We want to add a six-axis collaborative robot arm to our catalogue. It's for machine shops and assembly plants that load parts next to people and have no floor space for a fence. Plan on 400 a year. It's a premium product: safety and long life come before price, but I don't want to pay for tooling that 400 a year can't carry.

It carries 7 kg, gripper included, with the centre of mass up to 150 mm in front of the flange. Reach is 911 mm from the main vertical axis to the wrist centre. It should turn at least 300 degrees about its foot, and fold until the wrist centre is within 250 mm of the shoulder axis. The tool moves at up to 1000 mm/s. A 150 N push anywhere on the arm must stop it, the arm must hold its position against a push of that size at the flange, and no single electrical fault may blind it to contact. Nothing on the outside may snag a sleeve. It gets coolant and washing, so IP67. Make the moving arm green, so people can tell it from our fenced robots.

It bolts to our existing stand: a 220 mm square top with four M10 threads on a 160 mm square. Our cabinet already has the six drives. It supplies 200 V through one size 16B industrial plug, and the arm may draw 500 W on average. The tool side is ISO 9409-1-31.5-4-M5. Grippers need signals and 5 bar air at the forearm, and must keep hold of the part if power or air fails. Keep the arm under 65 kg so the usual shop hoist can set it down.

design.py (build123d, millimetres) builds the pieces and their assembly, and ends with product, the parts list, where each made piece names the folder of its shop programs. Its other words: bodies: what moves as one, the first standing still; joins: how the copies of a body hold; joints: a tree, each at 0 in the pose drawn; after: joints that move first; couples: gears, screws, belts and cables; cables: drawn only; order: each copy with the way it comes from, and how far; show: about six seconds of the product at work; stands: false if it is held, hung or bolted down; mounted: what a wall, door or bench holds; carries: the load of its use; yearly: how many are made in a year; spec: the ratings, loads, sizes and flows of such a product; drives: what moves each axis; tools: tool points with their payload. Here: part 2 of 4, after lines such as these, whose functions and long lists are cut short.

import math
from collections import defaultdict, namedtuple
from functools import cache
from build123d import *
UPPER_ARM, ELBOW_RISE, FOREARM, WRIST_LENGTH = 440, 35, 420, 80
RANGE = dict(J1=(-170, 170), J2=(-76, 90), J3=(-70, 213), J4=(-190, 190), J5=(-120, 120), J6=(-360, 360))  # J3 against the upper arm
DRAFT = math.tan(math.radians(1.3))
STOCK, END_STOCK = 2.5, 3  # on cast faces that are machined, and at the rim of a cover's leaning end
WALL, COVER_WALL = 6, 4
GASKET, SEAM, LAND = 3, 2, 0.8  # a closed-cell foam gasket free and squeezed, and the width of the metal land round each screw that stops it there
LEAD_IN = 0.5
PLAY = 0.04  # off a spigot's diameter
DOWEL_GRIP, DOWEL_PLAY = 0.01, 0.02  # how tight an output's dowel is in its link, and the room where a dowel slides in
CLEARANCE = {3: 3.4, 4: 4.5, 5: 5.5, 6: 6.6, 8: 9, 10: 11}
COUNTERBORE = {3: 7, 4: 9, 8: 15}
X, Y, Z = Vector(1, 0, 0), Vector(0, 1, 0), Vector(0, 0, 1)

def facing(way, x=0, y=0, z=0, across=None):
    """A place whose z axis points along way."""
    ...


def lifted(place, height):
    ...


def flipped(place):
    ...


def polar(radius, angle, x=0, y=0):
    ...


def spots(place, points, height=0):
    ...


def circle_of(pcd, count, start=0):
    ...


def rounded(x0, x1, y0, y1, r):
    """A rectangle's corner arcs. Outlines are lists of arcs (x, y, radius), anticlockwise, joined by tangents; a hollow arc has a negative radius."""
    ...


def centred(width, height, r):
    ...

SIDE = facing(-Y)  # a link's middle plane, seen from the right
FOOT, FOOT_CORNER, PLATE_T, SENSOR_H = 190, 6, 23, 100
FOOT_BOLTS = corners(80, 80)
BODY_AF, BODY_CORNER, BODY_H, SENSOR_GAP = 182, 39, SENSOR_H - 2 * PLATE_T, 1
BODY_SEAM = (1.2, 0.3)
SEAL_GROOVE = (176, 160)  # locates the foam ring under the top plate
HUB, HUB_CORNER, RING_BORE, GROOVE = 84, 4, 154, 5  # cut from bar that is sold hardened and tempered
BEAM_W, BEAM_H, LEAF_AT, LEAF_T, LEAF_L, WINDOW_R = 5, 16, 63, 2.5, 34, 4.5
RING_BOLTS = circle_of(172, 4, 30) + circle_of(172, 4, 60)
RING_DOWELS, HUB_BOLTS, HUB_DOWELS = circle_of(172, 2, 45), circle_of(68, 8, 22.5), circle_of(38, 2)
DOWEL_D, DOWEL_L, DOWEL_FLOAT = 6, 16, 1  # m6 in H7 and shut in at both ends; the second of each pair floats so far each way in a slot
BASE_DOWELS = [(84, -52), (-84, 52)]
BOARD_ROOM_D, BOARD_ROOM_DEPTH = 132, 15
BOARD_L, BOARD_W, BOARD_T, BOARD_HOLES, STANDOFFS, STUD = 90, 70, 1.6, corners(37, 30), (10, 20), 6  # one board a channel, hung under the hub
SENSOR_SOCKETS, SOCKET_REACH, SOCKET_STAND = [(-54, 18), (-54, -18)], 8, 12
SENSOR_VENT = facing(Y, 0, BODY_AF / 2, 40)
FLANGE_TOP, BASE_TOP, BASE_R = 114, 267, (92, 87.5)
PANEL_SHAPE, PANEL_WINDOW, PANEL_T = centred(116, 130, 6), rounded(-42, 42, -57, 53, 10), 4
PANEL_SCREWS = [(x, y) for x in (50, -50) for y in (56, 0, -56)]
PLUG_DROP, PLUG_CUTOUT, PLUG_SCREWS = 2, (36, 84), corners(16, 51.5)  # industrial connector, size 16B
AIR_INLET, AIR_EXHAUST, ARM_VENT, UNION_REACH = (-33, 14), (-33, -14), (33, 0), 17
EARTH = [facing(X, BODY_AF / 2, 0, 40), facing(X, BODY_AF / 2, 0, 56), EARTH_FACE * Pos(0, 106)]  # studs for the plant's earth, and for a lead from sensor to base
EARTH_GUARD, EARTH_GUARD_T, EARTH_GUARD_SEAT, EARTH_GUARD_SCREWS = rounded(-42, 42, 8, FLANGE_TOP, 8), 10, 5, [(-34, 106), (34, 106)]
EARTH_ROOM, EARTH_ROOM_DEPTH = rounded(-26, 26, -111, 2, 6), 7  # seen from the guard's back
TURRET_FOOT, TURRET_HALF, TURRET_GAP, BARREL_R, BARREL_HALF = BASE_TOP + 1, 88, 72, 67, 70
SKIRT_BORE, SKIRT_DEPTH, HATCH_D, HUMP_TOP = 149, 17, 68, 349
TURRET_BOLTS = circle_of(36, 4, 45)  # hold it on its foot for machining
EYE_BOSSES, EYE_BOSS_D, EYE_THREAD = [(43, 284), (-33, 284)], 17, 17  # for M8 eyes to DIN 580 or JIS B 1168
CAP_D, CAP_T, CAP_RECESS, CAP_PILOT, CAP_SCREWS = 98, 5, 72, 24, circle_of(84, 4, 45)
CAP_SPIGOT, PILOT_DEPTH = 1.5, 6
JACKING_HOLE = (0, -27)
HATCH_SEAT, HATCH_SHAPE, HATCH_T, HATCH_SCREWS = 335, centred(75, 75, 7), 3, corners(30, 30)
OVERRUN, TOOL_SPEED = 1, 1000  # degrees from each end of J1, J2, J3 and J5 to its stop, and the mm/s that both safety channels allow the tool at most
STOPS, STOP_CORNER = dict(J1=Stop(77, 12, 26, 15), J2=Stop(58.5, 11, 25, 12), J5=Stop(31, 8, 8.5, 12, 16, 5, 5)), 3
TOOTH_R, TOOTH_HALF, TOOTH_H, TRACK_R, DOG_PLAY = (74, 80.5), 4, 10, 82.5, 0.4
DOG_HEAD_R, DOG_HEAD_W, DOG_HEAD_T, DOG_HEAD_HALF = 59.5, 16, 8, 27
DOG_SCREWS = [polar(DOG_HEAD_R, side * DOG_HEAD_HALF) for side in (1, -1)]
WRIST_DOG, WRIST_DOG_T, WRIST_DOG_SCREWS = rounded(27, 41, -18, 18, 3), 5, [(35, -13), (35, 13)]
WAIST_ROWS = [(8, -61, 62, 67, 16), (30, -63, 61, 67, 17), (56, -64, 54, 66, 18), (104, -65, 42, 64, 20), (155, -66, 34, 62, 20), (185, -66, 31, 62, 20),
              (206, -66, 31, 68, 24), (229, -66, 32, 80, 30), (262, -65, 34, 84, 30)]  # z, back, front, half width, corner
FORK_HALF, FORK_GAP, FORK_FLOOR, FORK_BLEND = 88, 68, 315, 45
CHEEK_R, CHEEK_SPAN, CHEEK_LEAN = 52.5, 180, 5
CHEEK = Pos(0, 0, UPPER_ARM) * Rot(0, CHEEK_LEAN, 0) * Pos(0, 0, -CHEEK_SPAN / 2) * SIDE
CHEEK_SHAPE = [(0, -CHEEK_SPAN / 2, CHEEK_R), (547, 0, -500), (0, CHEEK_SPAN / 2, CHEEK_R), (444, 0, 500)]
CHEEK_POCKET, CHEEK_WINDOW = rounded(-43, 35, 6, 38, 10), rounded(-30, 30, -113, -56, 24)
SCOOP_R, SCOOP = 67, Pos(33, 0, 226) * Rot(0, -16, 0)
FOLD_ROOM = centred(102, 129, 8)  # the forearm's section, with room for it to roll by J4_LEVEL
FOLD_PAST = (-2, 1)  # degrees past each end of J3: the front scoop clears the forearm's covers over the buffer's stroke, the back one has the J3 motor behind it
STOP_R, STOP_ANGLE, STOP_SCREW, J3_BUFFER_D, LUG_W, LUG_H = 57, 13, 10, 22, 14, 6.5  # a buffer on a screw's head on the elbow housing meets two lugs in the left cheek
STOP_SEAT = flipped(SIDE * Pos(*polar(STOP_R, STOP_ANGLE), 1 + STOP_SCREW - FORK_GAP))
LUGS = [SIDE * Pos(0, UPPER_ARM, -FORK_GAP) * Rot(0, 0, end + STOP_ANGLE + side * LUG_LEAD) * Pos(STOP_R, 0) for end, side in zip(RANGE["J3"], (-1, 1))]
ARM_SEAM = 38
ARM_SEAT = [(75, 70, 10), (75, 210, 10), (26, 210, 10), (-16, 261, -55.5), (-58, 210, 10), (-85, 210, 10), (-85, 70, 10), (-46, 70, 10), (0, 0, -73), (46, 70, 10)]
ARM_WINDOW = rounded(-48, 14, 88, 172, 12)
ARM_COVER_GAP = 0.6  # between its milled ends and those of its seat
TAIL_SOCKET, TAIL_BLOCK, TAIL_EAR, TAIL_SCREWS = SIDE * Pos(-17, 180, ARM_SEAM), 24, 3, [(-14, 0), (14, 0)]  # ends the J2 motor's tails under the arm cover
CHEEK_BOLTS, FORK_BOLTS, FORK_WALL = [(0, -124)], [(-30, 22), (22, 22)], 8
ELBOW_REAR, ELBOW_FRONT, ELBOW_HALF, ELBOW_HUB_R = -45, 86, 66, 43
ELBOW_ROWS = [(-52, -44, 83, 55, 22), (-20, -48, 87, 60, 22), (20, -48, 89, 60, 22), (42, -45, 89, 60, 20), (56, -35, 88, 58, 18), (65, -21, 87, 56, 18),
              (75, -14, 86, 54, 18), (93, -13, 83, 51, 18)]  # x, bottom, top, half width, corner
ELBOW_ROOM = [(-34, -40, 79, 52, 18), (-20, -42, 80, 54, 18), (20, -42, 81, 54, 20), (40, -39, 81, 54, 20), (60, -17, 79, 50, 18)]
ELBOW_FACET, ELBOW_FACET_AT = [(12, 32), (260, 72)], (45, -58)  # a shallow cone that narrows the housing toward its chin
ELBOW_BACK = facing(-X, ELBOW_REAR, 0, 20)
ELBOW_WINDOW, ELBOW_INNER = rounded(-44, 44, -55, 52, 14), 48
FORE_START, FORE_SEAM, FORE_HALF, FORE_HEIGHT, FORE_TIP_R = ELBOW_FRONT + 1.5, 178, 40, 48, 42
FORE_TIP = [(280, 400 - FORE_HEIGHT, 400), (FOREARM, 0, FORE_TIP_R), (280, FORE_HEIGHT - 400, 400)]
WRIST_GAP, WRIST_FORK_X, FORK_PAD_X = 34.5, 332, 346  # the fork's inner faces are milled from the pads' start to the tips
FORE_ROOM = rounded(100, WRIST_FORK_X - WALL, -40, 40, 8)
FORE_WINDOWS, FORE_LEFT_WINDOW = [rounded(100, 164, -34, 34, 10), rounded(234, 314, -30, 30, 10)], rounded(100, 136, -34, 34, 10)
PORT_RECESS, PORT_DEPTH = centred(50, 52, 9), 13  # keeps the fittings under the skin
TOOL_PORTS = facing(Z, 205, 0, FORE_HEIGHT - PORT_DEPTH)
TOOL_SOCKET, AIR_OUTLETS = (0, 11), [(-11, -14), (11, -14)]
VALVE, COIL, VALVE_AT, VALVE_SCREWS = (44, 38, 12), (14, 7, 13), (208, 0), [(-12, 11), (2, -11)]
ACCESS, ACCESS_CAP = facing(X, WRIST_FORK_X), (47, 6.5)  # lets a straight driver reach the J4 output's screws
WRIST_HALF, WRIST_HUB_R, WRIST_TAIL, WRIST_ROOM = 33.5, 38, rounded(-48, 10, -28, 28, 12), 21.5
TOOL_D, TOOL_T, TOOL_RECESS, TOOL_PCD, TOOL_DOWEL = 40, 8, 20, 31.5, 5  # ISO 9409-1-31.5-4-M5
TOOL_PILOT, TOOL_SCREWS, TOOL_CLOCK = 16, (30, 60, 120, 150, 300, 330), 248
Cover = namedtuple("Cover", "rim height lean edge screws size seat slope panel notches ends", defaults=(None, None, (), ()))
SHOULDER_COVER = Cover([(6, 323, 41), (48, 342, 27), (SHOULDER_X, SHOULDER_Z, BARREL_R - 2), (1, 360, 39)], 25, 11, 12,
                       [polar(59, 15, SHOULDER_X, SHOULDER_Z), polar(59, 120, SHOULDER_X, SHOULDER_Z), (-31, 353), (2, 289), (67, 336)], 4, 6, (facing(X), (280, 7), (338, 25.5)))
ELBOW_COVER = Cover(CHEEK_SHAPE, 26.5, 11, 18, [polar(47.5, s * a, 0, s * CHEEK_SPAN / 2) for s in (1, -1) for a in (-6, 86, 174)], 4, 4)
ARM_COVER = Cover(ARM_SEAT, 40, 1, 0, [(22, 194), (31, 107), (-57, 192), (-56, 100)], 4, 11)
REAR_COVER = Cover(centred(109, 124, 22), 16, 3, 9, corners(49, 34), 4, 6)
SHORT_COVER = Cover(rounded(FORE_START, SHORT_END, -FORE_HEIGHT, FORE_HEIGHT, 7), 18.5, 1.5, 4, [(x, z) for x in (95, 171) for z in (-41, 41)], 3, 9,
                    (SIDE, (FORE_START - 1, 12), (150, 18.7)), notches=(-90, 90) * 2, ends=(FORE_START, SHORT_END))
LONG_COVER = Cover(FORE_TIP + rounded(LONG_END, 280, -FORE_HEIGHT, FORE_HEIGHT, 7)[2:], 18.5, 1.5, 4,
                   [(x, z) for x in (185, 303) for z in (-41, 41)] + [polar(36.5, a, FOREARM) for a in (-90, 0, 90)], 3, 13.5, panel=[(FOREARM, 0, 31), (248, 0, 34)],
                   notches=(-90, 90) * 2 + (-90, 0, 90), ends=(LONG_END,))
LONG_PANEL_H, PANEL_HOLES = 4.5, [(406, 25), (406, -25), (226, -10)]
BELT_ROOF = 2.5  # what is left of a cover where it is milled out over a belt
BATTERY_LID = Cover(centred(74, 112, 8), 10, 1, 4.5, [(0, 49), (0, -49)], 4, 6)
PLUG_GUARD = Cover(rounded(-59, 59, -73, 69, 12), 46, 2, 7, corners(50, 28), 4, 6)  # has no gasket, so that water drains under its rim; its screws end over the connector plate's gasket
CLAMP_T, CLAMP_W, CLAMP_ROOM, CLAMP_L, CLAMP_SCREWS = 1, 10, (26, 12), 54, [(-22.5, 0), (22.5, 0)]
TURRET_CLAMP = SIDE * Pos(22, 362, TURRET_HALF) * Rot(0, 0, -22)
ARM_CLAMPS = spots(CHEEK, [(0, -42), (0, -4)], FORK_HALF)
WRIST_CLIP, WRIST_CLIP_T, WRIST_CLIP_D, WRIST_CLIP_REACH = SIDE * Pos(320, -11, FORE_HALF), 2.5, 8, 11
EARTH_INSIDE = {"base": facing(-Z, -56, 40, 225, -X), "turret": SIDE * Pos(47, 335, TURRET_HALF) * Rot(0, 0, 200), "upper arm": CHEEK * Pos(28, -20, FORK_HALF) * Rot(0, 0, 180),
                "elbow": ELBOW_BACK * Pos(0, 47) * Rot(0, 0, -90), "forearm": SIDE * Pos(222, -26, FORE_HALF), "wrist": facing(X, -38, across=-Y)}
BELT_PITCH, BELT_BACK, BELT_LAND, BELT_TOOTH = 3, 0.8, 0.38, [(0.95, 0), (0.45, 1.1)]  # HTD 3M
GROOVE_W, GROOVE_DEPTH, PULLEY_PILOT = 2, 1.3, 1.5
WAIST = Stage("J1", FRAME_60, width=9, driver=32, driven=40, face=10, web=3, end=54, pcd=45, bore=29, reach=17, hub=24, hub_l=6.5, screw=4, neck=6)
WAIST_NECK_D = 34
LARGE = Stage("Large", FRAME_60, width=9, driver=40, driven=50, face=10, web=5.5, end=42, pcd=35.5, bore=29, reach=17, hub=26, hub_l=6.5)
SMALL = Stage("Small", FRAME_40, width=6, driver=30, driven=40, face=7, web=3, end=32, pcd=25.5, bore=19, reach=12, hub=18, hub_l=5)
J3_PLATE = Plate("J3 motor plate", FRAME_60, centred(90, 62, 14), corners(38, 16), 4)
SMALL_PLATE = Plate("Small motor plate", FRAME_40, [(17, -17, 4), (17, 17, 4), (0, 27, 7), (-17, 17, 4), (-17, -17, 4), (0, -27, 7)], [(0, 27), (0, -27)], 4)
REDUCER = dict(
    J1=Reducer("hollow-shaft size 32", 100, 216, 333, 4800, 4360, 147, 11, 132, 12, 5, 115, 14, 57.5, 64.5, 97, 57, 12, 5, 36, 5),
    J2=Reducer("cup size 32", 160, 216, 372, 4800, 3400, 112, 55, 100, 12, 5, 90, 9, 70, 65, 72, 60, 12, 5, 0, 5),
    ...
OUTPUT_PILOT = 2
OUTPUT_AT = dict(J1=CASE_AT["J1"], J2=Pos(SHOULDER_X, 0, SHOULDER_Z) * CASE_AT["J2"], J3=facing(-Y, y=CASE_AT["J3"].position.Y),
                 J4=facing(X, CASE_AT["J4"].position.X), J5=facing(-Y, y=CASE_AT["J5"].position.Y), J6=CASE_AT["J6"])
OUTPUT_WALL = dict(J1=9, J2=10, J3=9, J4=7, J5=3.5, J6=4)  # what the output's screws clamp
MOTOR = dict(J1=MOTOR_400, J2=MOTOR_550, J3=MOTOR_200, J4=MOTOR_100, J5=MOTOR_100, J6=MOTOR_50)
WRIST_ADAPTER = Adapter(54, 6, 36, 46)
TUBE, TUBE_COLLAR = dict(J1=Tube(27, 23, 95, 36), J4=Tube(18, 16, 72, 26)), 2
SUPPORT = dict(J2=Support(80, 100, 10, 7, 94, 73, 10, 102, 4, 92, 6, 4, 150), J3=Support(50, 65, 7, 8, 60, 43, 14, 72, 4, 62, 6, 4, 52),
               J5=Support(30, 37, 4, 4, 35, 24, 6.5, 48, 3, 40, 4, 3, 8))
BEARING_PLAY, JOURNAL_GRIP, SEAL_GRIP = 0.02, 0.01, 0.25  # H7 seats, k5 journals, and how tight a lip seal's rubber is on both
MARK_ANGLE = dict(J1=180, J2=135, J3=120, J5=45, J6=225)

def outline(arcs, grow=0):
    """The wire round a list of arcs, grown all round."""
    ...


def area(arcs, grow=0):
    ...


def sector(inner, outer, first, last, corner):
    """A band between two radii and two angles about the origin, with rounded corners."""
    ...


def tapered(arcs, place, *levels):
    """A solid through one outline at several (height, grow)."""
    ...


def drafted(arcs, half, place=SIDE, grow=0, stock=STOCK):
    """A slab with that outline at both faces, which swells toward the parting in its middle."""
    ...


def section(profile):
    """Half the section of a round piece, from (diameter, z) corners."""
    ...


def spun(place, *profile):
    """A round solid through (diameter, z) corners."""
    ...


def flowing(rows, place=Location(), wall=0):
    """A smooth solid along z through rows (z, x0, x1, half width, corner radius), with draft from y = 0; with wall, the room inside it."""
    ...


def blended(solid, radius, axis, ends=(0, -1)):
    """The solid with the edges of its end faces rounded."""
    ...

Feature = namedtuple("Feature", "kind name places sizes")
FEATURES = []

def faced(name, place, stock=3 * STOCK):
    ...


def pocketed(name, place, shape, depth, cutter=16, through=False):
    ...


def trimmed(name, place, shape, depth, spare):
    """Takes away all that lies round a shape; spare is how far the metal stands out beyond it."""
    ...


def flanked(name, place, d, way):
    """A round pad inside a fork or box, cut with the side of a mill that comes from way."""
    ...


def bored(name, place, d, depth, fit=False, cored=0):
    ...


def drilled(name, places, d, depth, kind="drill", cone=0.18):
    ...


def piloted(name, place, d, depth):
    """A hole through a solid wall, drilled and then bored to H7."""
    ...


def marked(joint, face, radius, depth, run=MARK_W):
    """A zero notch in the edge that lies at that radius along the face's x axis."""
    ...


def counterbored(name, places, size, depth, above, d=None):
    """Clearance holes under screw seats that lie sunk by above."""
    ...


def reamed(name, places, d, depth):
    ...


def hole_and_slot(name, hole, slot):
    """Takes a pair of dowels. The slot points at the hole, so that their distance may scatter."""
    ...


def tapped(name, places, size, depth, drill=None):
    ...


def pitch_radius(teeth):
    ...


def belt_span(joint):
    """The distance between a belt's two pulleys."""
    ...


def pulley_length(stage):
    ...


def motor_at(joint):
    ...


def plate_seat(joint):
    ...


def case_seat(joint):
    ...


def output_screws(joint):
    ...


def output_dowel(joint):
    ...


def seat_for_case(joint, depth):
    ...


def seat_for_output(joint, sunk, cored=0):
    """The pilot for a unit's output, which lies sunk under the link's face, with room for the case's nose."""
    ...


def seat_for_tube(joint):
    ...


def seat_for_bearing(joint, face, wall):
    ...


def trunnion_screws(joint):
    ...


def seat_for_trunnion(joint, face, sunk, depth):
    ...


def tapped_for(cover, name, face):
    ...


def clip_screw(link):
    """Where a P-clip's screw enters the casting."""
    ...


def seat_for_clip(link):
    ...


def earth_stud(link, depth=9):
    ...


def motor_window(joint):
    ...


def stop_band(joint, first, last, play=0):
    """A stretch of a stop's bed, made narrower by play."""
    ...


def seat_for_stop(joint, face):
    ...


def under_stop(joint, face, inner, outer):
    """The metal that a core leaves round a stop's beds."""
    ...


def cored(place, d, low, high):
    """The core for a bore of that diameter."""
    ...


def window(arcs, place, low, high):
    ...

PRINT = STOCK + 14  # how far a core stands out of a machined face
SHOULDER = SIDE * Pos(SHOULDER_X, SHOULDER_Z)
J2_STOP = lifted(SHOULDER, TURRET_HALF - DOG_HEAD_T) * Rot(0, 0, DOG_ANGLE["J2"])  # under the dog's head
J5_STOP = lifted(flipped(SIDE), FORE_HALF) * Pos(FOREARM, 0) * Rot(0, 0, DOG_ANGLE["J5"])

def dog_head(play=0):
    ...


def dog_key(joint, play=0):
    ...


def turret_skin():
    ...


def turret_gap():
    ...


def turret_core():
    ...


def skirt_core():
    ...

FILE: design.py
def make_turret():
    right, left, floor = lifted(SIDE, TURRET_HALF), lifted(flipped(SHOULDER), TURRET_HALF), OUTPUT_AT["J1"].position.Z
    with BuildPart() as turret:
        add(turret_skin())
        for core in (turret_gap(), turret_core(), skirt_core()):
            add(core, mode=Mode.SUBTRACT)
        faced("right cheek", right)
        seat_for_trunnion("J2", lifted(SHOULDER, TURRET_HALF), TURRET_HALF - BARREL_HALF - SUPPORT["J2"].stand, 8)
        tapped_for(SHOULDER_COVER, "shoulder cover", right)
        tapped("transport eyes", spots(right, EYE_BOSSES), 8, EYE_THREAD)
        tapped("clamp screws", spots(TURRET_CLAMP, CLAMP_SCREWS), 3, 7)
        earth_stud("turret")
        pocketed("seat of the stop dog", lifted(J2_STOP, DOG_HEAD_T), dog_head(DOG_PLAY), DOG_HEAD_T, cutter=12)
        pocketed("slot for the stop dog", J2_STOP, dog_key("J2", PLAY), TURRET_HALF - DOG_HEAD_T - TURRET_GAP + STOCK, cutter=2 * STOP_CORNER)
        tapped("stop dog screws", spots(J2_STOP, DOG_SCREWS), 6, 11)
        faced("left cheek", left)
        tapped("transport eyes", [flipped(at) for at in spots(SIDE, EYE_BOSSES, -TURRET_HALF)], 8, EYE_THREAD)
        recess = TURRET_HALF - OUTPUT_AT["J2"].position.Y - OUTPUT_WALL["J2"]
        bored("room for screw heads", left, CAP_RECESS, recess)
        bored("cap pilot", lifted(left, -recess), CAP_PILOT, OUTPUT_WALL["J2"] + STOCK + 0.5, fit=True)
        drilled("J2 output screws", spots(left, output_screws("J2"), -recess), CLEARANCE[5], OUTPUT_WALL["J2"] + STOCK + 0.5)
        reamed("J2 output dowel", [lifted(OUTPUT_AT["J2"], OUTPUT_WALL["J2"]) * output_dowel("J2")], REDUCER["J2"].dowel + DOWEL_PLAY, OUTPUT_WALL["J2"] + STOCK + 0.5)
        tapped("cap screws", spots(left, CAP_SCREWS), 4, 9)
        marked("J2", left * Rot(0, 0, -MARK_ANGLE["J2"]), BARREL_R - 1, TURRET_HALF - TURRET_GAP + 0.5)
        foot = facing(-Z, z=TURRET_FOOT)
        faced("foot", foot)
        bored("room for the J1 flange", foot, SKIRT_BORE, SKIRT_DEPTH, cored=SKIRT_BORE - 2 * STOCK)
        lug = RANGE["J1"][1] + OVERRUN + TOOTH_HALF
        pocketed("track of the stop dog", foot, sector(SKIRT_BORE / 2 - 3, TRACK_R, -lug, lug, 2.5), TOOTH_H, cutter=5)
        marked("J1", foot * Rot(0, 0, -MARK_ANGLE["J1"]), BASE_R[1], 4)
        seat_for_output("J1", floor - TURRET_FOOT - SKIRT_DEPTH + 1)
        seat_for_tube("J1")
        drilled("holes for the fixture", spots(flipped(OUTPUT_AT["J1"]), TURRET_BOLTS), CLEARANCE[4], OUTPUT_WALL["J1"] + 2 * STOCK)
        hatch = Pos(0, 0, HATCH_SEAT)
        pocketed("hatch seat", Pos(0, 0, HUMP_TOP), area(HATCH_SHAPE, 1.5), HUMP_TOP - HATCH_SEAT)
        inside = lifted(OUTPUT_AT["J1"], OUTPUT_WALL["J1"] + 2 * STOCK)
        bored("seat of the tube's collar", inside, TUBE["J1"].pcd + 8, 2 * STOCK)
        drilled("J1 screw seats", spots(inside, output_screws("J1")), 10, 2 * STOCK, "counterbore")
        tapped("hatch screws", spots(hatch, HATCH_SCREWS), 4, 9)
        flanked("J2 output face", flipped(OUTPUT_AT["J2"]), REDUCER["J2"].out + 2, Z)
    return turret.part


@cache
def waist(wall=0):
    return flowing(WAIST_ROWS, wall=wall)


@cache
def upper_arm_skin():
    end = BARREL_HALF + STOCK
    with BuildPart() as skin:
        add(waist())
        add(spun(SIDE, (2 * BARREL_R, -end), (2 * (BARREL_R + end * DRAFT), 0), (2 * BARREL_R, end)))
        add(drafted(CHEEK_SHAPE, FORK_HALF, CHEEK))
        add(tapered(ARM_SEAT, SIDE, (ARM_SEAM + STOCK, -2), (FORK_HALF + 4, -0.5)), mode=Mode.SUBTRACT)  # the arm cover lies here
        for way in (1, -1):
            add(tapered(CHEEK_POCKET, CHEEK, (way * (FORK_GAP + FORK_WALL), -3), (way * (FORK_HALF + 4), 0)), mode=Mode.SUBTRACT)
    return skin.part


@cache
def fork_gap(grow=0):
    """The room between the elbow's cheeks, with the scoops that let the forearm fold."""
    with BuildPart() as gap:
        add(tapered(rounded(-FORK_GAP, FORK_GAP, FORK_FLOOR, 600, FORK_BLEND), facing(X), (-150, grow), (150, grow)))
        add(spun(SCOOP * Pos(SCOOP_R, 0, 0), (2 * (SCOOP_R + grow), -25), (2 * (SCOOP_R + grow), 230)))
        for end, past in zip(RANGE["J3"], FOLD_PAST):
            add(tapered(FOLD_ROOM, Pos(0, 0, UPPER_ARM) * Rot(0, -end - past, 0) * facing(X, z=ELBOW_RISE, across=Z), (60, grow), (200, grow)))
        add([tapered(centred(LUG_W, LUG_W, 2), at, (-grow - 1, 0.1), (LUG_H, 0)) for at in LUGS], mode=Mode.SUBTRACT)
    return gap.part


@cache
def upper_arm_core():
    inside, bearing, seat = 2 * (BARREL_R - WALL), BARREL_HALF - SUPPORT["J2"].width - SUPPORT["J2"].seal - 4, -case_seat("J2").position.Y
    with BuildPart() as core:
        add(waist(WALL))
        for low, high, z in ((bearing - 6, BARREL_HALF, 48), (-BARREL_HALF, seat + 22, 18)):  # the barrel's ends; between them it opens into the waist
            add(tapered([(80, 0, 5), (80, z, 5), (0, 0, BARREL_R + 1), (-80, z, 5), (-80, 0, 5)], SIDE, (low, 0), (high, 0)), mode=Mode.SUBTRACT)
        add(blended(drafted([(0, -CHEEK_SPAN / 2, CHEEK_R), (28, -34, 20), (-35, -34, 20)], FORK_HALF - 12, CHEEK, -WALL - 2, 0), 5, Axis.Y))
        add(fork_gap(WALL), mode=Mode.SUBTRACT)
        add(tapered(ARM_SEAT, SIDE, (ARM_SEAM - WALL, WALL), (FORK_HALF, WALL)), mode=Mode.SUBTRACT)
        add([spun(at, (16, -18), (18, 0)) for at in spots(SIDE, ARM_COVER.screws, ARM_SEAM)], mode=Mode.SUBTRACT)
        shoulder, body = (d - 2 * STOCK for d in (SUPPORT["J2"].shoulder, REDUCER["J2"].body))
        add(spun(SIDE, (shoulder, BARREL_HALF + PRINT), (shoulder + 2, bearing), (inside - 8, bearing), (inside, bearing - 4), (inside, seat + 20), (inside - 8, seat + 16),
                 (body, seat + 16), (body, seat - STOCK), (inside, seat - STOCK), (inside - 2, -BARREL_HALF - PRINT)))
        add(under_stop("J2", lifted(SIDE, BARREL_HALF), 49, BARREL_R + 9), mode=Mode.SUBTRACT)
        add(window(ARM_WINDOW, SIDE, ARM_SEAM - 10, ARM_SEAM + PRINT))
        add(window(CHEEK_WINDOW, CHEEK, FORK_HALF - 16, FORK_HALF + PRINT))
        add(window(motor_window("J3"), motor_at("J3"), -40, PRINT))
    return core.part


def fork_bores():
    elbow = CHEEK * Pos(0, CHEEK_SPAN / 2)
    return [cored(at, d, FORK_GAP - 2, FORK_HALF + PRINT) for at, d in ((elbow, SUPPORT["J3"].d), (flipped(elbow), REDUCER["J3"].body))]


def on_cheek(side, points, height):
    """Places that look out of the right (1) or left (-1) cheek."""
    return [at * Rot(90 - 90 * side, 0, 0) for at in spots(CHEEK, points, side * height)]


def make_upper_arm():
    right, left = lifted(CHEEK, FORK_HALF), lifted(flipped(CHEEK), FORK_HALF)
    with BuildPart() as arm:
        add(upper_arm_skin())
        for core in (fork_gap(), upper_arm_core(), fork_bores()):
            add(core, mode=Mode.SUBTRACT)
        for cheek, barrel in ((right, SIDE), (left, flipped(SIDE))):
            faced("cheek", cheek)
            bored("barrel end", lifted(barrel, BARREL_HALF + STOCK), 2 * BARREL_R + 4, STOCK, cored=SUPPORT["J2"].shoulder - 2 * STOCK)
            tapped_for(ELBOW_COVER, "elbow cover", cheek)
        seat_for_bearing("J2", lifted(SIDE, BARREL_HALF), 25)
        seat_for_stop("J2", lifted(SIDE, BARREL_HALF))
        pocketed("arm cover seat", lifted(SIDE, FORK_HALF - 8), area(ARM_SEAT), FORK_HALF - 8 - ARM_SEAM)
        tapped_for(ARM_COVER, "arm cover", lifted(SIDE, ARM_SEAM))
        tapped("tail socket screws", spots(TAIL_SOCKET, TAIL_SCREWS), 3, WALL + 1.5)
        seat_for_trunnion("J3", right * Pos(0, CHEEK_SPAN / 2), FORK_HALF - ELBOW_HALF - SUPPORT["J3"].stand, 12)
        tapped("clamp screws", [at for clamp in ARM_CLAMPS for at in spots(clamp, CLAMP_SCREWS)], 3, 7)
        earth_stud("upper arm")
        marked("J2", lifted(flipped(SIDE), BARREL_HALF) * Rot(0, 0, -MARK_ANGLE["J2"]), BARREL_R, 2.5)
        marked("J3", lifted(flipped(SIDE * Pos(0, UPPER_ARM)), FORK_HALF) * Rot(0, 0, -MARK_ANGLE["J3"]), CHEEK_R, FORK_HALF - FORK_GAP)
        bored("J2 flange seat", lifted(case_seat("J2"), 2 * STOCK), REDUCER["J2"].od + 1, 2 * STOCK, cored=REDUCER["J2"].body - 2 * STOCK)
        seat_for_case("J2", 17)
        sunk = FORK_HALF - case_seat("J3").position.Y
        bored("J3 flange room", lifted(case_seat("J3"), sunk), REDUCER["J3"].od + 1, sunk, cored=REDUCER["J3"].body - 2 * STOCK)
        seat_for_case("J3", FORK_HALF - FORK_GAP - sunk + 0.5)
        tapped("motor plate screws", spots(plate_seat("J3"), J3_PLATE.slots), J3_PLATE.screw, 8)
        for side in (1, -1):
            drilled("fixture bolts", on_cheek(side, CHEEK_BOLTS, FORK_HALF + STOCK), 15, STOCK + 5, cone=0.3)
            drilled("fixture bolts", on_cheek(side, CHEEK_BOLTS + FORK_BOLTS, FORK_HALF + STOCK), 5, FORK_HALF + STOCK - FORK_GAP + 2)
            tapped("fork plugs", on_cheek(side, FORK_BOLTS, FORK_GAP + FORK_WALL), 6, FORK_WALL + 2)
    return arm.part


LENGTHWISE = facing(X, across=Z)


def elbow_facets(wall=0):
    return [spun(facing(side, ELBOW_FACET_AT[0], 0, ELBOW_FACET_AT[1]), *[(d, y - wall) for d, y in ELBOW_FACET]) for side in (Y, -Y)]


@cache
def elbow_housing_skin():
    end = ELBOW_HALF + STOCK
    with BuildPart() as skin:
        add(flowing(ELBOW_ROWS, LENGTHWISE))
        add(drafted(rounded(ELBOW_REAR - 2, ELBOW_FRONT + 2, -80, 120, 5), ELBOW_HALF), mode=Mode.INTERSECT)
        add(elbow_facets(), mode=Mode.SUBTRACT)
        add(spun(SIDE, (2 * ELBOW_HUB_R, -end), (2 * (ELBOW_HUB_R + end * DRAFT), 0), (2 * ELBOW_HUB_R, end)))
        add(spun(STOP_SEAT, (J3_BUFFER_D + 1, -8), (J3_BUFFER_D - 1, STOCK)))
    return skin.part


@cache
def elbow_housing_core():
    with BuildPart() as core:
        add(flowing(ELBOW_ROOM, LENGTHWISE))
        add(elbow_facets(WALL), mode=Mode.SUBTRACT)
        add(spun(SIDE, (2 * ELBOW_HUB_R - 22, -ELBOW_INNER), (2 * ELBOW_HUB_R - 22, ELBOW_INNER)))
        add([spun(at, (2 * ELBOW_HUB_R - 12, ELBOW_INNER - 1), (2 * ELBOW_HUB_R, ELBOW_HALF)) for at in (SIDE, flipped(SIDE))], mode=Mode.SUBTRACT)
        add([spun(at, (12, STOCK), (15, -36)) for at in spots(plate_seat("J4"), SMALL_PLATE.slots)], mode=Mode.SUBTRACT)  # posts for the motor plate
        add(spun(STOP_SEAT, (20, -18), (J3_BUFFER_D + 10, 0)), mode=Mode.SUBTRACT)
        add(tapered([(0, 0, 6), (40, 0, 8)], clip_screw("elbow"), (-12, 0), (STOCK, 0)), mode=Mode.SUBTRACT)  # rib for the harness clip
        add(tapered(ELBOW_WINDOW, ELBOW_BACK, (-14, 0), (PRINT, 0)))
        add(tapered([(0, 0, 6), (-9, 0, 8)], EARTH_INSIDE["elbow"], (-10, 0), (STOCK + 1, 0)), mode=Mode.SUBTRACT)  # ear for the earth stud
        add(cored(case_seat("J4"), REDUCER["J4"].body, -18, 12 + PRINT))
        add(cored(case_seat("J4"), REDUCER["J4"].od + 1, STOCK, 12 + PRINT))
        add(cored(SIDE, SUPPORT["J3"].shoulder, ELBOW_INNER - 4, ELBOW_HALF + PRINT))
    return core.part


def make_elbow_housing():
    right, sunk = lifted(SIDE, ELBOW_HALF), ELBOW_FRONT - case_seat("J4").position.X
    with BuildPart() as housing:
        add(elbow_housing_skin())
        add(elbow_housing_core(), mode=Mode.SUBTRACT)
        faced("right hub", right)
        seat_for_bearing("J3", right, ELBOW_HALF - ELBOW_INNER + 2)
        bored("J3 screw seats", lifted(OUTPUT_AT["J3"], OUTPUT_WALL["J3"] + STOCK), REDUCER["J3"].out_pcd + 9, STOCK)
        faced("left hub", lifted(flipped(SIDE), ELBOW_HALF))
        seat_for_output("J3", ELBOW_HALF - OUTPUT_AT["J3"].position.Y)
        drilled("stop seat", [lifted(STOP_SEAT, 10)], J3_BUFFER_D + 2, 10, "counterbore")
        tapped("stop screw", [STOP_SEAT], STOP_SCREW, 22)
        marked("J3", lifted(flipped(SIDE), ELBOW_HALF) * Rot(0, 0, -MARK_ANGLE["J3"]), ELBOW_HUB_R + 6, 9, run=10)
        faced("rear face", ELBOW_BACK)
        earth_stud("elbow", 12)
        seat_for_clip("elbow")
        tapped_for(REAR_COVER, "rear cover", ELBOW_BACK)
        posts = spots(plate_seat("J4"), SMALL_PLATE.slots)
        drilled("motor posts", [lifted(at, STOCK + 1) for at in posts], 14, STOCK + 1, "counterbore")
        tapped("motor plate screws", posts, SMALL_PLATE.screw, 9)
        faced("front face", lifted(case_seat("J4"), sunk))
        bored("J4 flange room", lifted(case_seat("J4"), sunk), REDUCER["J4"].od + 1, sunk, cored=REDUCER["J4"].body - 2 * STOCK)
        seat_for_case("J4", 18)
        marked("J4", facing(X, ELBOW_FRONT, 0, ELBOW_RISE, Z), FORE_HEIGHT + 0.5, 4)
    return housing.part


@cache
def forearm_skin():
    return drafted(FORE_TIP + rounded(FORE_START - STOCK, 280, -FORE_HEIGHT, FORE_HEIGHT, 2)[2:], FORE_HALF)


@cache
def wrist_gap():
    axis = SIDE * Pos(FOREARM, 0)
    with BuildPart() as gap:
        add(tapered(rounded(WRIST_FORK_X, 520, -WRIST_GAP, WRIST_GAP, 5), Location(), (-90, 0), (90, 0)))
        for side in (SIDE, flipped(SIDE)):  # stock on the inner faces
            add(tapered(rounded(FORK_PAD_X, 530, -100, 100, 5), side, (WRIST_GAP - STOCK, -STOCK), (WRIST_GAP + 1, 1)), mode=Mode.SUBTRACT)
        add([cored(at, d, WRIST_GAP - STOCK - 2, FORE_HALF + PRINT) for at, d in ((axis, SUPPORT["J5"].d), (flipped(axis), REDUCER["J5"].body))])
    return gap.part


@cache
def forearm_core():
    seats = lifted(OUTPUT_AT["J4"], OUTPUT_WALL["J4"])
    with BuildPart() as core:
        add(blended(drafted(FORE_ROOM, FORE_HALF - WALL - 1, stock=0), 4, Axis.Y))
        add(spun(seats, (REDUCER["J4"].out_pcd + 9, -3), (REDUCER["J4"].out_pcd + 7, STOCK)), mode=Mode.SUBTRACT)
        add([spun(at, (12, -FORE_HALF), (12, FORE_HALF)) for at in spots(SIDE, SHORT_COVER.screws + LONG_COVER.screws[:4])], mode=Mode.SUBTRACT)  # ribs under the cover screws
        add(tapered(PORT_RECESS, TOOL_PORTS, (-WALL - 2, WALL + 2), (PORT_DEPTH, WALL + 3)), mode=Mode.SUBTRACT)
        add(spun(clip_screw("forearm"), (13, STOCK), (18, -10)), mode=Mode.SUBTRACT)
        add([window(arcs, SIDE, FORE_HALF - 12, FORE_HALF + PRINT) for arcs in FORE_WINDOWS])
        add(window(FORE_LEFT_WINDOW, flipped(SIDE), FORE_HALF - 12, FORE_HALF + PRINT))
        add(window(motor_window("J5"), motor_at("J5"), -12, PRINT))
    return core.part


def port_core():
    return tapered(PORT_RECESS, TOOL_PORTS, (STOCK, -STOCK), (PORT_DEPTH + PRINT, -STOCK))


def make_forearm():
    right, left = lifted(SIDE, FORE_HALF), lifted(flipped(SIDE), FORE_HALF)
    with BuildPart() as forearm:
        add(forearm_skin())
        add([wrist_gap(), forearm_core()], mode=Mode.SUBTRACT)
        for face in (right, left):
            faced("side", face)
            tapped_for(SHORT_COVER, "short cover", face)
            tapped_for(LONG_COVER, "long cover", face)
        seat_for_trunnion("J5", right * Pos(FOREARM, 0), 0, FORE_HALF - WRIST_GAP + STOCK)
        tapped("valve and clip screws", spots(right * Pos(*VALVE_AT), VALVE_SCREWS) + [WRIST_CLIP], 3, 9)
        seat_for_clip("forearm")
        earth_stud("forearm")
        flanked("J4 screw seats", lifted(OUTPUT_AT["J4"], OUTPUT_WALL["J4"]), REDUCER["J4"].out_pcd + 8, -Y)
        seat_for_case("J5", FORE_HALF - WRIST_GAP + STOCK + 0.5)
        pocketed("slot for the stop dog", J5_STOP, dog_key("J5", PLAY), FORE_HALF - WRIST_GAP + STOCK + 0.5, cutter=2 * STOP_CORNER)
        tapped("stop dog screws", spots(J5_STOP, WRIST_DOG_SCREWS), 3, FORE_HALF - WRIST_GAP + STOCK + 1)
        marked("J5", left * Pos(FOREARM, 0) * Rot(0, 0, -MARK_ANGLE["J5"]), FORE_TIP_R, FORE_HALF - WRIST_GAP + 0.5)
        tapped("motor plate screws", spots(plate_seat("J5"), SMALL_PLATE.slots), SMALL_PLATE.screw, 9)
        faced("rear face", facing(-X, FORE_START))
        seat_for_output("J4", OUTPUT_AT["J4"].position.X - FORE_START)
        seat_for_tube("J4")
        marked("J4", facing(-X, FORE_START, across=Z), FORE_HEIGHT + 1, 4)
        piloted("access hole", ACCESS, ACCESS_CAP[0], WALL + 1)
        fork = area(rounded(FORK_PAD_X - 10, FOREARM + FORE_TIP_R + 24, -WRIST_GAP, WRIST_GAP, 10))
        pocketed("inner faces of the fork", Pos(0, 0, FORE_HEIGHT - 1), fork, 2 * FORE_HEIGHT - 2, cutter=20, through=True)
        pocketed("tool port recess", lifted(TOOL_PORTS, PORT_DEPTH + 2), area(PORT_RECESS), PORT_DEPTH + 2)
        tapped("tool socket", spots(TOOL_PORTS, [TOOL_SOCKET]), 16, 14)
        tapped("air outlets", spots(TOOL_PORTS, AIR_OUTLETS), 12, 11)
    return forearm.part


@cache
def wrist_housing_skin():
    end, front, neck = WRIST_HALF + STOCK, case_seat("J6").position.X, REDUCER["J6"].od - 0.6
    with BuildPart() as skin:
        add(spun(facing(X), (neck - 12, 8), (neck, front - 14), (neck, front + 1.5), (0, front + STOCK + 0.5)))
        add(blended(drafted(WRIST_TAIL, WRIST_ROOM + 5.5, stock=0), 7, Axis.Y))
        add(spun(SIDE, (2 * WRIST_HUB_R, -end), (2 * (WRIST_HUB_R + end * DRAFT), 0), (2 * WRIST_HUB_R, end)))
    return skin.part


@cache
def wrist_housing_core():
    with BuildPart() as core:
        add(tapered(centred(2 * WRIST_ROOM, 2 * WRIST_ROOM + 2, 8), facing(X), (-42, -4), (-36, 0), (31, 0)))
        add(spun(EARTH_INSIDE["wrist"], (14, -5), (11, STOCK)), mode=Mode.SUBTRACT)
        add(spun(lifted(OUTPUT_AT["J5"], OUTPUT_WALL["J5"]), (REDUCER["J5"].out_pcd + 7, -1), (REDUCER["J5"].out_pcd + 5, STOCK)), mode=Mode.SUBTRACT)
        add(cored(case_seat("J6"), WRIST_ADAPTER.d, -12.5, PRINT + 10))
        add(cored(SIDE, SUPPORT["J5"].shoulder, WRIST_ROOM - 2, WRIST_HALF + PRINT))
    return core.part


def make_wrist_housing():
    right, output = lifted(SIDE, WRIST_HALF), OUTPUT_AT["J5"].position.Y
    with BuildPart() as housing:
        add(wrist_housing_skin())
        add(wrist_housing_core(), mode=Mode.SUBTRACT)
        faced("right hub", right)
        seat_for_bearing("J5", right, WRIST_HALF - WRIST_ROOM + 1)
        bored("J5 screw seats", lifted(OUTPUT_AT["J5"], OUTPUT_WALL["J5"] + STOCK), REDUCER["J5"].out_pcd + 7, STOCK)
        faced("left hub", lifted(flipped(SIDE), WRIST_HALF))
        seat_for_output("J5", WRIST_HALF - output)
        seat_for_stop("J5", lifted(flipped(SIDE), WRIST_HALF))
        marked("J5", lifted(flipped(SIDE), WRIST_HALF) * Rot(0, 0, -MARK_ANGLE["J5"]), WRIST_HUB_R, 4)
        faced("front face", case_seat("J6"))
        seat_for_case("J6", 13)
        drilled("earth post", [lifted(EARTH_INSIDE["wrist"], STOCK + 1)], 14, STOCK + 1, "counterbore")
        earth_stud("wrist", 6.5)
    return housing.part


# Covers, with the rim on z = 0


def dome(cover, wall=0):
    """A cover's outside with the stock under its rim; with wall, the room inside it."""
    slope = cover.lean / cover.height
    inset = wall * math.hypot(1, slope)
    body = tapered(cover.rim, Location(), (-STOCK, STOCK * slope - inset), (cover.height - wall, (wall - cover.height) * slope - inset))
    return blended(body, max(cover.edge - wall, 2.5), Axis.Z, [-1])


def slope_above(place, start, end, drop=0):
    """What lies above a shallow arc from start to end, across the whole cover."""
    (a, low), (b, high) = start, end
    bow = Edge.make_three_point_arc((a, low - drop), ((a + b) / 2, low + 0.68 * (high - low) - drop), (b, high - drop))
    rest = Wire.make_polygon([(b, high - drop), (b, 60), (a - 10, 60), (a - 10, low - drop - 1), (a, low - drop)], close=False)
    return Solid.extrude(Face(Wire([bow, *rest.edges()])).moved(Pos(0, 0, -200)), Z * 400).moved(place)

def columns(cover, place=Location()):
    d = 3.2 * cover.size
    return [spun(at, (d, -STOCK - 2), (d + 3, cover.height + LONG_PANEL_H)) for at in spots(place, cover.screws)]


def milled_ends(cover):
    """Where each lies, and which way it looks."""
    middle = sum(x for x, _, _ in cover.rim) / len(cover.rim)
    return [(end, math.copysign(1, end - middle)) for end in cover.ends]


def cover_skin(cover):
    rim = [(x + END_STOCK * sum(side for end, side in milled_ends(cover) if math.isclose(x + side * r, end)), y, r) for x, y, r in cover.rim]
    with BuildPart() as skin:
        add(dome(cover._replace(rim=rim)))
        if cover.slope:
            add(slope_above(*cover.slope), mode=Mode.SUBTRACT)
        if cover.panel:
            add(blended(tapered(cover.panel, Pos(0, 0, cover.height), (-1, 0.5), (LONG_PANEL_H, -2)), 2, Axis.Z, [-1]))
    return skin.part


def cover_core(cover):
    with BuildPart() as core:
        add(dome(cover, COVER_WALL))
        if cover.slope:
            add(slope_above(*cover.slope, COVER_WALL + 0.2), mode=Mode.SUBTRACT)
        if cover.panel:
            add(tapered(cover.panel, Pos(0, 0, cover.height - COVER_WALL), (-1, 1), (LONG_PANEL_H, -COVER_WALL - 2)))
        add(columns(cover), mode=Mode.SUBTRACT)
    return core.part


def land_radius(cover):
    return CLEARANCE[cover.size] / 2 + LAND


def finished_cover(cover, skin=None, core=None, rim=Location(), rooms=(), edge=None):
    """rooms: (outline, height) milled out of its inside; edge: the shape to which its outside is milled."""
    top, under = cover.height + LONG_PANEL_H * bool(cover.panel), flipped(rim)
    lands = [Wire.make_circle(land_radius(cover), Plane((x, y, 0))) for x, y in cover.screws]
    with BuildPart() as piece:
        add(skin or cover_skin(cover))
        add(core or cover_core(cover), mode=Mode.SUBTRACT)
        faced("lands", lifted(under, SEAM))
        pocketed("gasket seat", lifted(under, SEAM), Face(outline(cover.rim, 18), lands).moved(Rot(180, 0, 0)), SEAM)
        for arcs, height in rooms:
            pocketed("room for the drive", under, area(arcs), height, cutter=20)
        counterbored("screws", spots(rim, cover.screws, cover.seat), cover.size, cover.seat + SEAM, top - cover.seat)
        if cover.panel:
            tapped("holes for tool fittings", spots(rim, PANEL_HOLES, top), 3, 9)
        for at, turn in zip(spots(rim, cover.screws, top), cover.notches):
            half = COUNTERBORE[cover.size] / 2 + 0.25
            pocketed("screw notch", at * Rot(0, 0, turn), area([(0, 0, half), (8, 0, half)]), top - cover.seat, cutter=6)
        for end, side in milled_ends(cover):
            pocketed("ends", rim * Pos(end + 9 * side, 0, cover.height), area(centred(18, 2 * FORE_HEIGHT + 36, 8)), cover.height + 1)
        if edge:
            trimmed("ends", lifted(rim, top + 2 * STOCK), edge, top + 2 * STOCK + 1, END_STOCK)
    return piece.part


ARM_RIM = lifted(SIDE, ARM_SEAM + SEAM)


def arm_cover_skin(wall=0):
    """Cut from the upper arm's skin, and built in its frame; with wall, its core."""
    with BuildPart() as skin:
        add(waist(wall))
        end = -ARM_COVER_GAP - wall if wall else STOCK - ARM_COVER_GAP
        add(tapered(ARM_SEAT, ARM_RIM, (-STOCK, end), (ARM_COVER.height, end - ARM_COVER.lean)), mode=Mode.INTERSECT)
        if wall:
            add([spun(at, (19, -STOCK - 2), (22, ARM_COVER.height)) for at in spots(ARM_RIM, ARM_COVER.screws)], mode=Mode.SUBTRACT)
    return skin.part


def make_shoulder_cover():
    return finished_cover(SHOULDER_COVER)


def make_arm_cover():
    return finished_cover(ARM_COVER._replace(height=28), arm_cover_skin(), arm_cover_skin(COVER_WALL), ARM_RIM, edge=area(ARM_SEAT, -ARM_COVER_GAP))


def make_elbow_cover():
    return finished_cover(ELBOW_COVER, rooms=[([(0, -CHEEK_SPAN / 2, 27), (0, CHEEK_SPAN / 2, 27)], ELBOW_COVER.height - BELT_ROOF)])


def make_rear_cover():
    return finished_cover(REAR_COVER)


def make_short_cover():
    return finished_cover(SHORT_COVER)


def make_long_cover():
    unit = REDUCER["J5"]
    flange = [(FOREARM, 0, unit.od / 2 + 1.5), (FOREARM - 1, 0, unit.od / 2 + 1.5)]
    belt = [(FOREARM, 0, 22), (FOREARM - belt_span("J5"), 0, 19)]
    return finished_cover(LONG_COVER, rooms=[(flange, unit.flange + unit.screw + 1 - SEAM), (belt, LONG_COVER.height + LONG_PANEL_H - BELT_ROOF)])


def make_battery_lid():
    return finished_cover(BATTERY_LID)


def plug_guard_core():
    """With the way out for the plug's hood, and beside it for the two air hoses."""
    low, high = PLUG_GUARD.height - 8, PLUG_GUARD.height + 3
    with BuildPart() as core:
        add(cover_core(PLUG_GUARD))
        add(window(centred(HOOD_W + 6, HOOD_L + 6, 8), Pos(0, -PLUG_DROP, 0), low, high))
        add([window([(0, y, 5), (x, y, 5)], Location(), low, high) for x, y in (AIR_INLET, AIR_EXHAUST)])
    return core.part


def make_plug_guard():
    return finished_cover(PLUG_GUARD, core=plug_guard_core())


def make_earth_guard():
    """Milled from plate. Its back lies on z = 0, and its room is open at the bottom for the plant's lead."""
    with BuildPart() as guard:
        extrude(area(EARTH_GUARD), EARTH_GUARD_T, dir=Z)
        fillet(guard.faces().sort_by(Axis.Z)[-1].edges(), 2.5)
        pocketed("room for the earth leads", facing(-Z), area(EARTH_ROOM), EARTH_ROOM_DEPTH, cutter=12)
        counterbored("screws", spots(Location(), EARTH_GUARD_SCREWS, EARTH_GUARD_SEAT), 4, EARTH_GUARD_SEAT, EARTH_GUARD_T - EARTH_GUARD_SEAT)
    return guard.part


# Gaskets


SEAM_WASHER = (4.3, 9)  # under the flat plates, which have no lands, one sits tight in each hole of the gasket


def gasket(cover, rim=None, opening=None, web=5):
    bore = land_radius(cover) + 0.1 if cover.height else SEAM_WASHER[1] / 2
    eye = bore + GASKET
    with BuildSketch() as hole:
        add(opening or area(cover.rim, -web))
        with Locations(*cover.screws):
            Circle(eye, mode=Mode.SUBTRACT)
        nooks = [v for v in hole.vertices() if any(math.dist((v.X, v.Y), screw) < eye + 0.01 for screw in cover.screws)]
        if nooks:
            fillet(nooks, 0.5)
    with BuildPart() as piece:
        with BuildSketch():
            add(rim or area(cover.rim, -0.3))
            add(hole.sketch, mode=Mode.SUBTRACT)
            with Locations(*cover.screws):
                Circle(bore, mode=Mode.SUBTRACT)
        extrude(amount=GASKET)
    return piece.part


def make_shoulder_gasket():
    return gasket(SHOULDER_COVER)


def make_elbow_gasket():
    return gasket(ELBOW_COVER)


def make_rear_gasket():
    return gasket(REAR_COVER)


def make_short_gasket():
    return gasket(SHORT_COVER)


def make_long_gasket():
    return gasket(LONG_COVER)


def make_battery_gasket():
    return gasket(BATTERY_LID)


def make_connector_gasket():
    return gasket(Cover(PANEL_SHAPE, 0, 0, 0, PANEL_SCREWS, 4, 0), opening=area(PANEL_WINDOW, 1))


def make_hatch_gasket():
    return gasket(Cover(HATCH_SHAPE, 0, 0, 0, HATCH_SCREWS, 4, 0), opening=Face(Wire.make_circle(HATCH_D / 2)))


def make_arm_gasket():
    rim, opening = [(area(ARM_SEAT, -1 - wall) & waist(wall).moved(ARM_RIM.inverse())).faces()[0] for wall in (0, WALL)]
    return gasket(ARM_COVER, rim, opening)




def octagon(across, corner):
    a, b = across / 2, across / 2 - corner
    return Face(Wire.make_polygon([(a, -b), (a, b), (b, a), (-b, a), (-a, b), (-a, -b), (-b, -a), (b, -a)]))


BODY_TOP = PLATE_T + BODY_H
BEAM_Z = BODY_TOP - GROOVE - BEAM_H  # underside of hub and legs


def make_bottom_plate():
    top = Pos(0, 0, PLATE_T)
    with BuildPart() as plate:
        extrude(octagon(FOOT, FOOT_CORNER), PLATE_T)
        bored("room for the board", top, BOARD_ROOM_D, BOARD_ROOM_DEPTH)
        drilled("floor bolts", spots(top, FOOT_BOLTS), CLEARANCE[10], PLATE_T + 0.5)
        reamed("dowels", spots(top, RING_DOWELS), DOWEL_D, DOWEL_L / 2)
        counterbored("ring bolts", [flipped(at) for at in spots(Location(), RING_BOLTS, 10)], 8, PLATE_T - 10, 10)
    return plate.part


def make_top_plate():
    top = Pos(0, 0, SENSOR_H)
    with BuildPart() as plate:
        extrude(octagon(FOOT, FOOT_CORNER).moved(Pos(0, 0, BODY_TOP)), PLATE_T)
        tapped("base bolts", spots(top, FOOT_BOLTS), 10, PLATE_T + 3)
        tapped("sensor sockets", spots(top, SENSOR_SOCKETS), 16, PLATE_T + 3)
        reamed("base dowels", spots(top, BASE_DOWELS), DOWEL_D, DOWEL_L / 2)
        counterbored("hub bolts", spots(top, HUB_BOLTS, -10), 8, PLATE_T - 10, 10)
        hole_and_slot("hub dowel", *spots(facing(-Z, z=BODY_TOP), HUB_DOWELS))
    return plate.part


def beam_window():
    with BuildSketch() as quarter:
        Circle(RING_BORE / 2 - 5)
        Rectangle(2 * LEAF_AT, 2 * LEAF_AT, mode=Mode.INTERSECT)
        Rectangle(HUB + 1, HUB + 1, mode=Mode.SUBTRACT)
        with Locations((BEAM_W / 2, BEAM_W / 2)):
            Rectangle(RING_BORE, RING_BORE, align=Align.MIN, mode=Mode.INTERSECT)
        fillet(quarter.vertices(), WINDOW_R)
    return quarter.face()


def annulus(outer, inner):
    return Face(Wire.make_circle(outer / 2), [Wire.make_circle(inner / 2)])


def make_sensing_body():
    top, under, slot = Pos(0, 0, BODY_TOP), facing(-Z, z=PLATE_T), LEAF_AT + LEAF_T + WINDOW_R
    with BuildPart() as body:
        extrude(octagon(BODY_AF, BODY_CORNER).moved(Pos(0, 0, PLATE_T)), BODY_H)
        pocketed("gap under the top plate", top, annulus(BODY_AF + 40, RING_BORE - 10), SENSOR_GAP, cutter=20)
        pocketed("groove for the seal", lifted(top, -SENSOR_GAP), annulus(*SEAL_GROOVE), SEAM - SENSOR_GAP, cutter=6)
        pocketed("groove over the legs", top, Face(Wire.make_circle(RING_BORE / 2), [outline(centred(HUB, HUB, HUB_CORNER))]), GROOVE)
        for turn in range(0, 360, 90):
            legs = lifted(top, -GROOVE) * Rot(0, 0, turn)
            pocketed("window", legs, beam_window(), BEAM_H + 0.5, cutter=8)
            pocketed("slot behind a leaf", legs, area([(slot, -LEAF_L / 2, WINDOW_R), (slot, LEAF_L / 2, WINDOW_R)]), BEAM_H + 0.5, cutter=8)
        bored("room for the boards", under, RING_BORE, BEAM_Z - PLATE_T)
        tapped("board standoffs", spots(facing(-Z, z=BEAM_Z), BOARD_HOLES), 3, STUD + 1)
        tapped("hub bolts", spots(top, HUB_BOLTS), 8, 15, BODY_H + 0.5)
        reamed("hub dowels", spots(top, HUB_DOWELS), DOWEL_D, DOWEL_L / 2)
        tapped("ring bolts", [flipped(at) for at in spots(Location(), RING_BOLTS, PLATE_T)], 8, 15)
        hole_and_slot("ring dowel", *[flipped(at) for at in spots(Location(), RING_DOWELS, PLATE_T)])
        tapped("earth screws", EARTH[:2], 4, 8)
        tapped("vent", [SENSOR_VENT], 12, 8, (BODY_AF - RING_BORE) / 2 + 1)
        pocketed("seam", SIDE * Pos(0, SENSOR_H / 2, BODY_AF / 2), area([(0, z, BODY_SEAM[0] / 2) for z in (-BODY_H / 2 - 1, BODY_H / 2 + 1)]), BODY_SEAM[1], cutter=1)
    return body.part


def make_sensor_seal():
    with BuildPart() as seal:
        extrude(annulus(SEAL_GROOVE[0] - 1, SEAL_GROOVE[1]), GASKET)
    return seal.part


def make_sensor_board():
    with BuildPart() as board:
        with BuildSketch():
            RectangleRounded(BOARD_L, BOARD_W, 3)
            with Locations(*BOARD_HOLES):
                Circle(1.6, mode=Mode.SUBTRACT)
        extrude(amount=BOARD_T)
    return board.part


# Turned pieces: the outside and the bore, each as (diameter, z) corners from below


def turned(outside, inside=None):
    FEATURES.append(Feature("turn", "", [], dict(outside=outside, inside=inside)))
    revolve(section(outside + (inside or [(0, outside[0][1]), (0, outside[-1][1])])[::-1]), Axis.Z)


def through(d, low, high, edge=LEAD_IN):
    return [(d + 2 * edge, low), (d, low + edge), (d, high - edge), (d + 2 * edge, high)]


def flanged(spigot, length, d, thick, edge=LEAD_IN):
    """A flange on z = 0 with a spigot under it."""
    return [(spigot - 2 * LEAD_IN, -length), (spigot, LEAD_IN - length), (spigot, 0), (d, 0), (d, thick - edge), (d - 2 * edge, thick)]


def trunnion_length(support):
    return support.stand + support.seal + support.width + LEAD_IN


def trunnion(joint):
    support = SUPPORT[joint]
    length, spigot = trunnion_length(support), support.stand - 2
    with BuildPart() as piece:
        journal = [(support.d - 1, -length), (support.d + JOURNAL_GRIP, LEAD_IN - length), (support.d + JOURNAL_GRIP, -spigot)]  # hardened and ground
        turned(journal + flanged(support.d + 2 - PLAY, spigot, support.flange, support.flange_t), through(support.bore, -length, support.flange_t, 1))
        drilled("screws", spots(Location(), trunnion_screws(joint), support.flange_t), CLEARANCE[support.screw], support.flange_t + 0.5)
    return piece.part


def make_shoulder_trunnion():
    return trunnion("J2")


def make_elbow_trunnion():
    return trunnion("J3")


def make_wrist_trunnion():
    return trunnion("J5")


def cable_tube(joint):
    """Keeps the harness off the spinning input shaft."""
    tube, seat = TUBE[joint], OUTPUT_WALL[joint] - 1
    spigot, collar, edge = tube.d + 0.9, tube.pcd + 7, 0.15 * (tube.d - tube.bore)
    with BuildPart() as piece:
        turned([(tube.d - 2 * edge, -tube.length), (tube.d, edge - tube.length), (tube.d, -seat - 1), (spigot, -seat), (spigot, 0), (collar, 0), (collar, TUBE_COLLAR)],
               through(tube.bore, -tube.length, TUBE_COLLAR, edge))
        drilled("screws", spots(Location(), circle_of(tube.pcd, 2), TUBE_COLLAR), CLEARANCE[3], TUBE_COLLAR + 0.5)
    return piece.part


def make_waist_tube():
    return cable_tube("J1")


def make_forearm_tube():
    return cable_tube("J4")


def motor_screws(frame):
    return circle_of(frame.pcd, 4, 45)


def make_wrist_adapter():
    plate, frame = WRIST_ADAPTER, MOTOR["J6"].frame
    with BuildPart() as piece:
        turned(flanged(plate.spigot - PLAY, OUTPUT_PILOT, plate.d - PLAY, plate.thick), through(frame.pilot, -OUTPUT_PILOT, plate.thick))
        drilled("reducer screws", spots(Location(), circle_of(plate.pcd, 4), plate.thick), CLEARANCE[frame.screw], plate.thick + 0.5)
        tapped("motor screws", spots(Location(), motor_screws(frame), plate.thick), frame.screw, plate.thick + 2)
    return piece.part


def grooves(teeth):
    root = pitch_radius(teeth) - BELT_LAND - GROOVE_DEPTH + GROOVE_W / 2
    groove = area([(root, 0, GROOVE_W / 2), (root + 2, 0, GROOVE_W / 2)])
    return [groove.moved(Rot(0, 0, 360 * k / teeth)) for k in range(teeth)]


def reducer_pulley(stage):
    d, seat = round(2 * (pitch_radius(stage.driven) - BELT_LAND), 2), PULLEY_PILOT + stage.web
    with BuildPart() as piece:
        turned([(d - 0.6, 0), (d, 0.3), (d, stage.face - 0.3), (d - 0.6, stage.face)],
               [(stage.end + 0.6, 0), (stage.end, 0.3), (stage.end, PULLEY_PILOT), (stage.bore, PULLEY_PILOT), (stage.bore, seat), (stage.end, seat), (stage.end, stage.face)])
        extrude(grooves(stage.driven), stage.face, mode=Mode.SUBTRACT)
        drilled("screws", spots(facing(-Z, z=PULLEY_PILOT), circle_of(stage.pcd, 6)), CLEARANCE[3], stage.web + 0.5)
    return piece.part


def make_j1_reducer_pulley():
    """Smaller than the input's bolt circle, so its teeth stand on a neck under a flange. It has no rim, and the belt slides on from below."""
    d, flange, top = round(2 * (pitch_radius(WAIST.driven) - BELT_LAND), 2), WAIST.end + 4, pulley_length(WAIST)
    neck, under = WAIST_NECK_D, WAIST.face + WAIST.neck
    with BuildPart() as piece:
        turned([(d - 0.6, 0), (d, 0.3), (d, WAIST.face), (neck, WAIST.face), (neck, under), (flange, under), (flange, top - 0.3), (flange - 0.6, top)],
               [(WAIST.bore + 0.6, 0), (WAIST.bore, 0.3), (WAIST.bore, top - PULLEY_PILOT), (WAIST.end, top - PULLEY_PILOT), (WAIST.end, top - 0.3), (WAIST.end + 0.6, top)])
        extrude(grooves(WAIST.driven), WAIST.face, mode=Mode.SUBTRACT)
        drilled("screws", spots(facing(-Z, z=under), circle_of(WAIST.pcd, 6)), CLEARANCE[WAIST.screw], WAIST.web + 0.5)
    return piece.part


def make_large_reducer_pulley():
    return reducer_pulley(LARGE)


def make_small_reducer_pulley():
    return reducer_pulley(SMALL)


def make_shoulder_pilot():
    """Centres the J2 output in the left cheek before its screws go in. A screw in its thread draws it out."""
    d, length = CAP_PILOT - PLAY / 2, TURRET_HALF - OUTPUT_AT["J2"].position.Y + PILOT_DEPTH - CAP_SPIGOT - 0.2
    with BuildPart() as pilot:
        turned([(d - 2 * LEAD_IN, 0), (d, LEAD_IN), (d, length - LEAD_IN), (d - 2 * LEAD_IN, length)])
        tapped("pulling thread", [Pos(0, 0, length)], 6, 10)
    return pilot.part


def make_shoulder_cap():
    """Closes the room for the J2 output's screws. A screw in the plugged thread lifts it off its sealant."""
    with BuildPart() as cap:
        turned(flanged(CAP_RECESS - 0.4, CAP_SPIGOT, CAP_D, CAP_T, 1))
        counterbored("screws", spots(Location(), CAP_SCREWS, 2), 4, 2, CAP_T - 2, 8)
        tapped("jacking thread", spots(Location(), [JACKING_HOLE], CAP_T), 6, CAP_T + CAP_SPIGOT + 2)
    return cap.part


def make_tool_flange():
    """ISO 9409-1-31.5-4-M5."""
    with BuildPart() as flange:
        turned(flanged(TOOL_PILOT - PLAY, 4, TOOL_D - 0.02, TOOL_T),
               [(8, -4), (8, TOOL_T - 4), (TOOL_RECESS, TOOL_T - 4), (TOOL_RECESS, TOOL_T - LEAD_IN), (TOOL_RECESS + 1, TOOL_T)])
        tapped("tool screws", spots(Location(), circle_of(TOOL_PCD, 4), TOOL_T), 5, TOOL_T + 2)
        reamed("tool dowel", spots(Location(), [polar(TOOL_PCD / 2, MARK_ANGLE["J6"])], TOOL_T), TOOL_DOWEL, 5)
        reamed("J6 output dowel", [lifted(output_dowel("J6"), TOOL_T)], REDUCER["J6"].dowel - DOWEL_GRIP, TOOL_T + 0.5)
        counterbored("screws", spots(Location(), output_screws("J6"), OUTPUT_WALL["J6"]), 3, OUTPUT_WALL["J6"], TOOL_T - OUTPUT_WALL["J6"], 6)
    return flange.part


# Stops, each about its joint's axis


def dog_foot():
    return stop_band("J1", -STOPS["J1"].half, STOPS["J1"].half, DOG_PLAY)


def make_j1_stop_dog():
    """Cut from bar that is sold hardened and tempered. It stands on z = 0, the floor of its bed."""
    top = STOPS["J1"].depth + TOOTH_H
    with BuildPart() as dog:
        extrude(dog_foot(), top, dir=Z)
        trimmed("tooth", Pos(0, 0, top), sector(*TOOTH_R, -TOOTH_HALF, TOOTH_HALF, 1), TOOTH_H + DOG_PLAY / 2, spare=20)
    return dog.part


def make_j2_stop_dog():
    """Its head lies on z = 0, with the key under it."""
    length = TURRET_HALF - DOG_HEAD_T - BARREL_HALF + STOPS["J2"].depth - 0.5
    with BuildPart() as dog:
        extrude(dog_head().moved(Pos(0, 0, -length)), length + DOG_HEAD_T, dir=Z)
        trimmed("key", facing(-Z, z=-length), dog_key("J2"), length, spare=28)
        drilled("screws", spots(facing(-Z), DOG_SCREWS), CLEARANCE[6], DOG_HEAD_T + 0.5)
    return dog.part
